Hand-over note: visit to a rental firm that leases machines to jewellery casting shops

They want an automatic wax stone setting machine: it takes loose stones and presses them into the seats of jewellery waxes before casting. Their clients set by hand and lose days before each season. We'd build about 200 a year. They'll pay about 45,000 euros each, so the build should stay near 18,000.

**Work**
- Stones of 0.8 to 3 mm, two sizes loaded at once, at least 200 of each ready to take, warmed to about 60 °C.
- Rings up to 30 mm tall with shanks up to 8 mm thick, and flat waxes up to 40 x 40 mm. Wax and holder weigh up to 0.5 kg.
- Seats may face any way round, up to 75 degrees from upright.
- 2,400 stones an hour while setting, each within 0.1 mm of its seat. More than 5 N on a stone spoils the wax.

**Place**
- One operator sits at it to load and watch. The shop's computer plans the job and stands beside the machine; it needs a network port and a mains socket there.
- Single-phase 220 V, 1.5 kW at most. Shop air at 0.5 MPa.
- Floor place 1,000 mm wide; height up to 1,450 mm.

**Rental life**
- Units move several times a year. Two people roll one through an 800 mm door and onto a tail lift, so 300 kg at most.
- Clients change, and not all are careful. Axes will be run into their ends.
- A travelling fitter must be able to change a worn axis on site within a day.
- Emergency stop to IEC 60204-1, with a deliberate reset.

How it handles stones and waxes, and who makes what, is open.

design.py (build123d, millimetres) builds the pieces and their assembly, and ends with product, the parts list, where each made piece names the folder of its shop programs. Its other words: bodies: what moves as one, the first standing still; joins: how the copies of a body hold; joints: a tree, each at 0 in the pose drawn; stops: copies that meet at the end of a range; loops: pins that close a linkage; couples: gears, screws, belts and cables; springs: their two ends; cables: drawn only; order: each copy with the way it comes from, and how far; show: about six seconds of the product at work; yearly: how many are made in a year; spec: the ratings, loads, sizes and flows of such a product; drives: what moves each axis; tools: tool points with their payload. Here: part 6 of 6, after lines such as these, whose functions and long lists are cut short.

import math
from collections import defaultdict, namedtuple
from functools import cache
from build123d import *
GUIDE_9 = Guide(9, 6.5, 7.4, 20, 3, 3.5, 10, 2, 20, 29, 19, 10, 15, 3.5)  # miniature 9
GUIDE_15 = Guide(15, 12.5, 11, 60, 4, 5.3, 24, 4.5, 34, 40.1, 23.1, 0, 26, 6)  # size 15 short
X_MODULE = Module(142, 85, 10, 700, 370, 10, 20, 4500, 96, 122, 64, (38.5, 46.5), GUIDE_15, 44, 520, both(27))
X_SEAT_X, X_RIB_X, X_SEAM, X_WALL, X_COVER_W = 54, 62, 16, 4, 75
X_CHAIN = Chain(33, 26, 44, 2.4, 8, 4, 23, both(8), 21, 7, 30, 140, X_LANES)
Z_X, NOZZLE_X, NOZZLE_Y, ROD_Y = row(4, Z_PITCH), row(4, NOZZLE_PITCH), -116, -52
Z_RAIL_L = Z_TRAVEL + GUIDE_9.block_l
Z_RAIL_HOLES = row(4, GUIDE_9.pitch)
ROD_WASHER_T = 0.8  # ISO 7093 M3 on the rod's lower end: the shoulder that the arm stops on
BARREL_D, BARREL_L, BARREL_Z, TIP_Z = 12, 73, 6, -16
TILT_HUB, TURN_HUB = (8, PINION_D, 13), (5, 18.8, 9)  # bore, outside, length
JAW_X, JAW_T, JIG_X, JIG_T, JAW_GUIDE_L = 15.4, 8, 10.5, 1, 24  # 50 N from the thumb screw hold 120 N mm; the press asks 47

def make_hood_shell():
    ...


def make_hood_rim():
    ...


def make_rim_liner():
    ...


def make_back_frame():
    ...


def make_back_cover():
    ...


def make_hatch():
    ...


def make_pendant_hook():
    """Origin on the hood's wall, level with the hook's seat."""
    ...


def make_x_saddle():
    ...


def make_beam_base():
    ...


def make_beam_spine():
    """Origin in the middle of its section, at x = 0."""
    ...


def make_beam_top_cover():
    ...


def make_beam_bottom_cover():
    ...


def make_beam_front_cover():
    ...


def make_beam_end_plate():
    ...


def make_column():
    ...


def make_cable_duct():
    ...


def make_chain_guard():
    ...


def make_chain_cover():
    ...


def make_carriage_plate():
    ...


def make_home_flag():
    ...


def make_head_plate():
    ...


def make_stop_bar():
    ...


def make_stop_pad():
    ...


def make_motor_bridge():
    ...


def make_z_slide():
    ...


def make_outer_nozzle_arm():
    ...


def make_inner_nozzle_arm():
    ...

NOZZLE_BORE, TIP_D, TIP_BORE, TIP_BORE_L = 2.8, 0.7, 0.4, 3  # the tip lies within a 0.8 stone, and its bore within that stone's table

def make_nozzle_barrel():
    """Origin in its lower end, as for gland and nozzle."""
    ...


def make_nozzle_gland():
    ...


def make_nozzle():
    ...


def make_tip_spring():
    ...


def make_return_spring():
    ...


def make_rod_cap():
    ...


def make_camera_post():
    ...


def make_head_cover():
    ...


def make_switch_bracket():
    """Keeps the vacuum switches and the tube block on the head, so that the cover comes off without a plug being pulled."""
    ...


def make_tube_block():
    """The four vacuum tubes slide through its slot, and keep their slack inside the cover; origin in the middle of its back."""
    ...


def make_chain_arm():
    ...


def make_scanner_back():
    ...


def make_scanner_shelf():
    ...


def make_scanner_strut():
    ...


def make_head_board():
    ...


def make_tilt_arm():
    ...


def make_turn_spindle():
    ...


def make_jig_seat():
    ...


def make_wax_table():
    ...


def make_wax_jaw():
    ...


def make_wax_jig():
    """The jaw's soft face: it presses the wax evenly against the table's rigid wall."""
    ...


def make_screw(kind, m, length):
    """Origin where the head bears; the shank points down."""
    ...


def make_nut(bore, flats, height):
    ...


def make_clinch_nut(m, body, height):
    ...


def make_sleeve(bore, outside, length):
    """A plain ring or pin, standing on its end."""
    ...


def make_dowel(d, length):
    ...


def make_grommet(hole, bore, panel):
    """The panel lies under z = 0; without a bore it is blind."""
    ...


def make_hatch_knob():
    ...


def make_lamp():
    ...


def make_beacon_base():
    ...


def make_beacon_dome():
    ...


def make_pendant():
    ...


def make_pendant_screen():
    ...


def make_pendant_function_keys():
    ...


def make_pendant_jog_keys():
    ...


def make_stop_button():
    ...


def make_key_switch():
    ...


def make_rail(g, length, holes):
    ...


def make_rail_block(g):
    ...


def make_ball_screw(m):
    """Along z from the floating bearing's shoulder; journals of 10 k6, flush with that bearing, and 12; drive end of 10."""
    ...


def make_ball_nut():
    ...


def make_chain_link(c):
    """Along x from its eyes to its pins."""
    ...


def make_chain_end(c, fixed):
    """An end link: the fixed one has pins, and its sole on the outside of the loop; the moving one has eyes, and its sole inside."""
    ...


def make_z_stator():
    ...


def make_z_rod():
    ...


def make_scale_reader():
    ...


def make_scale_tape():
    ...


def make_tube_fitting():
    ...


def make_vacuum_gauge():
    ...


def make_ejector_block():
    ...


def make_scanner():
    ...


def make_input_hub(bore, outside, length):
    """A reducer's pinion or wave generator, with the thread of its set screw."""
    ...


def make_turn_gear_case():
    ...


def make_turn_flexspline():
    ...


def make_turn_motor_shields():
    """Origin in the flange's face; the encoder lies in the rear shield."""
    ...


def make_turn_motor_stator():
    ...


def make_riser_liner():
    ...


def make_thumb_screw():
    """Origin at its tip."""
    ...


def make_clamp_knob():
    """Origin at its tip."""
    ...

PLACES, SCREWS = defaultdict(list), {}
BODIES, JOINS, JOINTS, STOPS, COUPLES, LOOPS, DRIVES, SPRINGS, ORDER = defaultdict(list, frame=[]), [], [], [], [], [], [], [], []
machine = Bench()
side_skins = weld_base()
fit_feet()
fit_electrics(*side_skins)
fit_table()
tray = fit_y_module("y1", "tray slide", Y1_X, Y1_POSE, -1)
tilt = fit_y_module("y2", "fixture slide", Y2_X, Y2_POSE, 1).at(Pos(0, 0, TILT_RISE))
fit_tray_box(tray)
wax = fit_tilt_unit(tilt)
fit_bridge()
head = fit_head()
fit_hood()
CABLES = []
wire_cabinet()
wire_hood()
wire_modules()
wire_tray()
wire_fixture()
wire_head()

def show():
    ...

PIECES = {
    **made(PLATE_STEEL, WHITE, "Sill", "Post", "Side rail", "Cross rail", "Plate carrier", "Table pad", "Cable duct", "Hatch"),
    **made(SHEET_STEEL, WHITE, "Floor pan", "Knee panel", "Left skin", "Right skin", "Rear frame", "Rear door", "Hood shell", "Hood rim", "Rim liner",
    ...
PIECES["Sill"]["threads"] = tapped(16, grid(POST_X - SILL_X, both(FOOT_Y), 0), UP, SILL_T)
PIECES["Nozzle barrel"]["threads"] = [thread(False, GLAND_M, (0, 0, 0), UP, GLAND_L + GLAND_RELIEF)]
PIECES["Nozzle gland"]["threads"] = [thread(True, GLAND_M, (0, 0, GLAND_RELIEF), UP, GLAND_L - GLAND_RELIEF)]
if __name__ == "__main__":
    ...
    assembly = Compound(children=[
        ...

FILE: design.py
        *[place * make_tilt_arm() for place in PLACES["Tilt arm"]],  # Tilt arm
        *[place * make_riser_liner() for place in PLACES["Riser liner"]],  # Riser liner
        *[place * make_nut(4, 7, 3.2) for place in PLACES["Earth nut"]],  # Earth nut
        *[place * make_turn_gear_case() for place in PLACES["Turn gear case"]],  # Turn gear case
        *[place * make_turn_flexspline() for place in PLACES["Turn flexspline"]],  # Turn flexspline
        *[place * make_turn_motor_shields() for place in PLACES["Turn motor shields"]],  # Turn motor shields
        *[place * make_turn_motor_stator() for place in PLACES["Turn motor stator"]],  # Turn motor stator
        *[place * make_sleeve(0, 5, 41) for place in PLACES["Turn motor shaft"]],  # Turn motor shaft
        *[place * make_input_hub(*TURN_HUB) for place in PLACES["Turn wave generator"]],  # Turn wave generator
        *[place * make_turn_spindle() for place in PLACES["Turn spindle"]],  # Turn spindle
        *[place * make_jig_seat() for place in PLACES["Jig seat"]],  # Jig seat
        *[place * make_wax_table() for place in PLACES["Wax table"]],  # Wax table
        *[place * make_wax_jig() for place in PLACES["Wax jig"]],  # Wax jig
        *[place * make_wax_jaw() for place in PLACES["Wax jaw"]],  # Wax jaw
        *[place * make_dowel(3, JAW_GUIDE_L) for place in PLACES["Jaw guide"]],  # Jaw guide
        *[place * make_thumb_screw() for place in PLACES["Thumb screw"]],  # Thumb screw
        *[place * make_clamp_knob() for place in PLACES["Clamp knob"]],  # Clamp knob
        *[place * make_column() for place in PLACES["Column"]],  # Column
        *[place * make_cable_duct() for place in PLACES["Cable duct"]],  # Cable duct
        *[place * make_beam_base() for place in PLACES["Beam base"]],  # Beam base
        *[place * make_beam_spine() for place in PLACES["Beam spine"]],  # Beam spine
        *[place * make_rail(GUIDE_15, X_MODULE.rail_l, len(X_MODULE.rail_holes)) for place in PLACES["X rail"]],  # X rail
        *[place * make_rail_block(GUIDE_15) for place in PLACES["X rail block"]],  # X rail block
        *[place * make_x_saddle() for place in PLACES["X saddle"]],  # X saddle
        *[place * make_ball_screw(X_MODULE) for place in PLACES["X ball screw"]],  # X ball screw
        *[place * make_ball_nut() for place in PLACES["X ball nut"]],  # X ball nut
        *[place * make_beam_end_plate() for place in PLACES["Beam end plate"]],  # Beam end plate
        *[place * make_beam_top_cover() for place in PLACES["Beam top cover"]],  # Beam top cover
        *[place * make_beam_bottom_cover() for place in PLACES["Beam bottom cover"]],  # Beam bottom cover
        *[place * make_beam_front_cover() for place in PLACES["Beam front cover"]],  # Beam front cover
        *[place * make_grommet(18, 14, X_WALL) for place in PLACES["Beam grommet"]],  # Beam grommet
        *[place * make_chain_guard() for place in PLACES["Chain guard"]],  # Chain guard
        *[place * make_carriage_plate() for place in PLACES["Carriage plate"]],  # Carriage plate
        *[place * make_home_flag() for place in PLACES["Home flag"]],  # Home flag
        *[place * make_head_plate() for place in PLACES["Head plate"]],  # Head plate
        *[place * make_stop_bar() for place in PLACES["Stop bar"]],  # Stop bar
        *[place * make_stop_pad() for place in PLACES["Stop pad"]],  # Stop pad
        *[place * make_rail(GUIDE_9, Z_RAIL_L, len(Z_RAIL_HOLES)) for place in PLACES["Z rail"]],  # Z rail
        *[place * make_rail_block(GUIDE_9) for place in PLACES["Z rail block"]],  # Z rail block
        *[place * make_scale_reader() for place in PLACES["Scale reader"]],  # Scale reader
        *[place * make_z_slide() for place in PLACES["Z slide"]],  # Z slide
        *[place * make_scale_tape() for place in PLACES["Scale tape"]],  # Scale tape
        *[place * make_inner_nozzle_arm() for place in PLACES["Inner nozzle arm"]],  # Inner nozzle arm
        *[place * make_outer_nozzle_arm() for place in PLACES["Outer nozzle arm"]],  # Outer nozzle arm
        *[place * make_motor_bridge() for place in PLACES["Motor bridge"]],  # Motor bridge
        *[place * make_head_board() for place in PLACES["Head board"]],  # Head board
        *[place * make_z_stator() for place in PLACES["Z motor stator"]],  # Z motor stator
        *[place * make_z_rod() for place in PLACES["Z motor rod"]],  # Z motor rod
        *[place * make_sleeve(3.2, 9, ROD_WASHER_T) for place in PLACES["Rod washer"]],  # Rod washer
        *[place * make_return_spring() for place in PLACES["Return spring"]],  # Return spring
        *[place * make_rod_cap() for place in PLACES["Rod cap"]],  # Rod cap
        *[place * make_nozzle_barrel() for place in PLACES["Nozzle barrel"]],  # Nozzle barrel
        *[place * make_tip_spring() for place in PLACES["Tip spring"]],  # Tip spring
        *[place * make_nozzle() for place in PLACES["Nozzle"]],  # Nozzle
        *[place * make_nozzle_gland() for place in PLACES["Nozzle gland"]],  # Nozzle gland
        *[place * make_tube_fitting() for place in PLACES["Tube fitting"]],  # Tube fitting
        *[place * make_camera_post() for place in PLACES["Camera post"]],  # Camera post
        *[place * make_ejector_block() for place in PLACES["Ejector block"]],  # Ejector block
        *[place * make_chain_arm() for place in PLACES["Chain arm"]],  # Chain arm
        *[place * make_scanner_back() for place in PLACES["Scanner back"]],  # Scanner back
        *[place * make_scanner_shelf() for place in PLACES["Scanner shelf"]],  # Scanner shelf
        *[place * make_scanner() for place in PLACES["Scanner"]],  # Scanner
        *[place * make_scanner_strut() for place in PLACES["Scanner strut"]],  # Scanner strut
        *[place * make_chain_end(X_CHAIN, True) for place in PLACES["X chain fixed end"]],  # X chain fixed end
        *[place * make_chain_link(X_CHAIN) for place in PLACES["X chain link"]],  # X chain link
        *[place * make_chain_end(X_CHAIN, False) for place in PLACES["X chain moving end"]],  # X chain moving end
        *[place * make_chain_cover() for place in PLACES["Chain cover"]],  # Chain cover
        *[place * make_head_cover() for place in PLACES["Head cover"]],  # Head cover
        *[place * make_switch_bracket() for place in PLACES["Switch bracket"]],  # Switch bracket
        *[place * make_vacuum_gauge() for place in PLACES["Vacuum switch"]],  # Vacuum switch
        *[place * make_tube_block() for place in PLACES["Tube block"]],  # Tube block
        *[place * make_hood_shell() for place in PLACES["Hood shell"]],  # Hood shell
        *[place * make_clinch_nut(3, 6.3, 1.5) for place in PLACES["Clinch nut M3"]],  # Clinch nut M3
        *[place * make_rim_liner() for place in PLACES["Rim liner"]],  # Rim liner
        *[place * make_hood_rim() for place in PLACES["Hood rim"]],  # Hood rim
        *[place * make_back_frame() for place in PLACES["Back frame"]],  # Back frame
        *[place * make_hatch() for place in PLACES["Hatch"]],  # Hatch
        *[place * make_hatch_knob() for place in PLACES["Hatch knob"]],  # Hatch knob
        *[place * make_lamp() for place in PLACES["Lamp"]],  # Lamp
        *[place * make_beacon_base() for place in PLACES["Beacon base"]],  # Beacon base
        *[place * make_beacon_dome() for place in PLACES["Beacon dome"]],  # Beacon dome
        *[place * make_back_cover() for place in PLACES["Back cover"]],  # Back cover
        *[place * make_pendant_hook() for place in PLACES["Pendant hook"]],  # Pendant hook
        *[place * make_pendant() for place in PLACES["Pendant"]],  # Pendant
        *[place * make_pendant_screen() for place in PLACES["Pendant screen"]],  # Pendant screen
        *[place * make_pendant_function_keys() for place in PLACES["Pendant function keys"]],  # Pendant function keys

        *[place * make_pendant_jog_keys() for place in PLACES["Pendant jog keys"]],  # Pendant jog keys
        *[place * make_stop_button() for place in PLACES["Stop button"]],  # Stop button
        *[place * make_key_switch() for place in PLACES["Key switch"]],  # Key switch
        *[place * make_dowel(3, 10) for place in PLACES["Dowel 3x10"]],  # Dowel 3x10
        *[place * make_dowel(5, 16) for place in PLACES["Dowel 5x16"]],  # Dowel 5x16
        *[place * make_screw("Button", 3, 5) for place in PLACES["Button screw M3x5"]],  # Button screw M3x5
        *[place * make_screw("Button", 3, 6) for place in PLACES["Button screw M3x6"]],  # Button screw M3x6
        *[place * make_screw("Button", 3, 8) for place in PLACES["Button screw M3x8"]],  # Button screw M3x8
        *[place * make_screw("Button", 3, 10) for place in PLACES["Button screw M3x10"]],  # Button screw M3x10
        *[place * make_screw("Button", 3, 20) for place in PLACES["Button screw M3x20"]],  # Button screw M3x20
        *[place * make_screw("Button", 4, 6) for place in PLACES["Button screw M4x6"]],  # Button screw M4x6
        *[place * make_screw("Button", 4, 8) for place in PLACES["Button screw M4x8"]],  # Button screw M4x8
        *[place * make_screw("Button", 4, 10) for place in PLACES["Button screw M4x10"]],  # Button screw M4x10
        *[place * make_screw("Button", 4, 12) for place in PLACES["Button screw M4x12"]],  # Button screw M4x12
        *[place * make_screw("Button", 4, 20) for place in PLACES["Button screw M4x20"]],  # Button screw M4x20
        *[place * make_screw("Button", 5, 16) for place in PLACES["Button screw M5x16"]],  # Button screw M5x16
        *[place * make_screw("Cap", 3, 6) for place in PLACES["Cap screw M3x6"]],  # Cap screw M3x6
        *[place * make_screw("Cap", 3, 8) for place in PLACES["Cap screw M3x8"]],  # Cap screw M3x8
        *[place * make_screw("Cap", 3, 10) for place in PLACES["Cap screw M3x10"]],  # Cap screw M3x10
        *[place * make_screw("Cap", 3, 12) for place in PLACES["Cap screw M3x12"]],  # Cap screw M3x12
        *[place * make_screw("Cap", 3, 25) for place in PLACES["Cap screw M3x25"]],  # Cap screw M3x25
        *[place * make_screw("Cap", 3, 30) for place in PLACES["Cap screw M3x30"]],  # Cap screw M3x30
        *[place * make_screw("Cap", 3, 35) for place in PLACES["Cap screw M3x35"]],  # Cap screw M3x35
        *[place * make_screw("Cap", 3, 40) for place in PLACES["Cap screw M3x40"]],  # Cap screw M3x40
        *[place * make_screw("Cap", 4, 8) for place in PLACES["Cap screw M4x8"]],  # Cap screw M4x8
        *[place * make_screw("Cap", 4, 12) for place in PLACES["Cap screw M4x12"]],  # Cap screw M4x12
        *[place * make_screw("Cap", 4, 16) for place in PLACES["Cap screw M4x16"]],  # Cap screw M4x16
        *[place * make_screw("Cap", 4, 20) for place in PLACES["Cap screw M4x20"]],  # Cap screw M4x20
        *[place * make_screw("Cap", 4, 35) for place in PLACES["Cap screw M4x35"]],  # Cap screw M4x35
        *[place * make_screw("Cap", 5, 12) for place in PLACES["Cap screw M5x12"]],  # Cap screw M5x12
        *[place * make_screw("Cap", 5, 16) for place in PLACES["Cap screw M5x16"]],  # Cap screw M5x16
        *[place * make_screw("Cap", 5, 20) for place in PLACES["Cap screw M5x20"]],  # Cap screw M5x20
        *[place * make_screw("Cap", 5, 25) for place in PLACES["Cap screw M5x25"]],  # Cap screw M5x25
        *[place * make_screw("Cap", 5, 60) for place in PLACES["Cap screw M5x60"]],  # Cap screw M5x60
        *[place * make_screw("Cap", 6, 12) for place in PLACES["Cap screw M6x12"]],  # Cap screw M6x12
        *[place * make_screw("Cap", 6, 40) for place in PLACES["Cap screw M6x40"]],  # Cap screw M6x40
        *[place * make_screw("Cap", 6, 60) for place in PLACES["Cap screw M6x60"]],  # Cap screw M6x60
        *[place * make_screw("Cap", 8, 40) for place in PLACES["Cap screw M8x40"]],  # Cap screw M8x40
        *[place * make_screw("Set", 3, 5) for place in PLACES["Set screw M3x5"]],  # Set screw M3x5
        *[place * make_screw("Sunk", 3, 12) for place in PLACES["Sunk screw M3x12"]],  # Sunk screw M3x12
        *[place * make_screw("Sunk", 3, 16) for place in PLACES["Sunk screw M3x16"]],  # Sunk screw M3x16
        *[place * make_screw("Sunk", 3, 20) for place in PLACES["Sunk screw M3x20"]],  # Sunk screw M3x20
        *[place * make_screw("Sunk", 4, 12) for place in PLACES["Sunk screw M4x12"]],  # Sunk screw M4x12
        *[place * make_screw("Sunk", 4, 16) for place in PLACES["Sunk screw M4x16"]],  # Sunk screw M4x16
        *[place * make_screw("Sunk", 4, 20) for place in PLACES["Sunk screw M4x20"]],  # Sunk screw M4x20
        *[place * make_screw("Sunk", 4, 35) for place in PLACES["Sunk screw M4x35"]],  # Sunk screw M4x35
        *[place * make_screw("Sunk", 8, 25) for place in PLACES["Sunk screw M8x25"]],  # Sunk screw M8x25
    ])

product = {
    "name": "Automatic wax stone setting machine",
    "yearly": 200,
    "pieces": PIECES,
    "bodies": BODIES,
    "joins": JOINS,
    "joints": JOINTS,
    "stops": STOPS,
    "couples": COUPLES,
    "loops": LOOPS,
    "springs": SPRINGS,
    "drives": DRIVES,
    "tools": [{"on": f"Nozzle-{k + 1}", "at": head.point((x, NOZZLE_Y, TIP_Z)), "payload_kg": 0.001} for k, x in enumerate(NOZZLE_X)]
             + [{"on": "Wax table-1", "at": wax.point((0, 0, 0)), "payload_kg": 0.5}],
    "cables": CABLES,
    "order": ORDER,
    "show": show(),
    "spec": {"grams": 243000, "volts": 220, "watts": 1500, "hot": {"Heater-1": 70},
             "flows": [{"of": "air", "bar": 0.8, "in": head.point((NOZZLE_X[0], NOZZLE_Y, TIP_Z + 0.5)), "out": head.point((NOZZLE_X[0], NOZZLE_Y, BARREL_Z + BARREL_L + 15)), "bore": TIP_BORE}]},  # a nozzle's suction
}
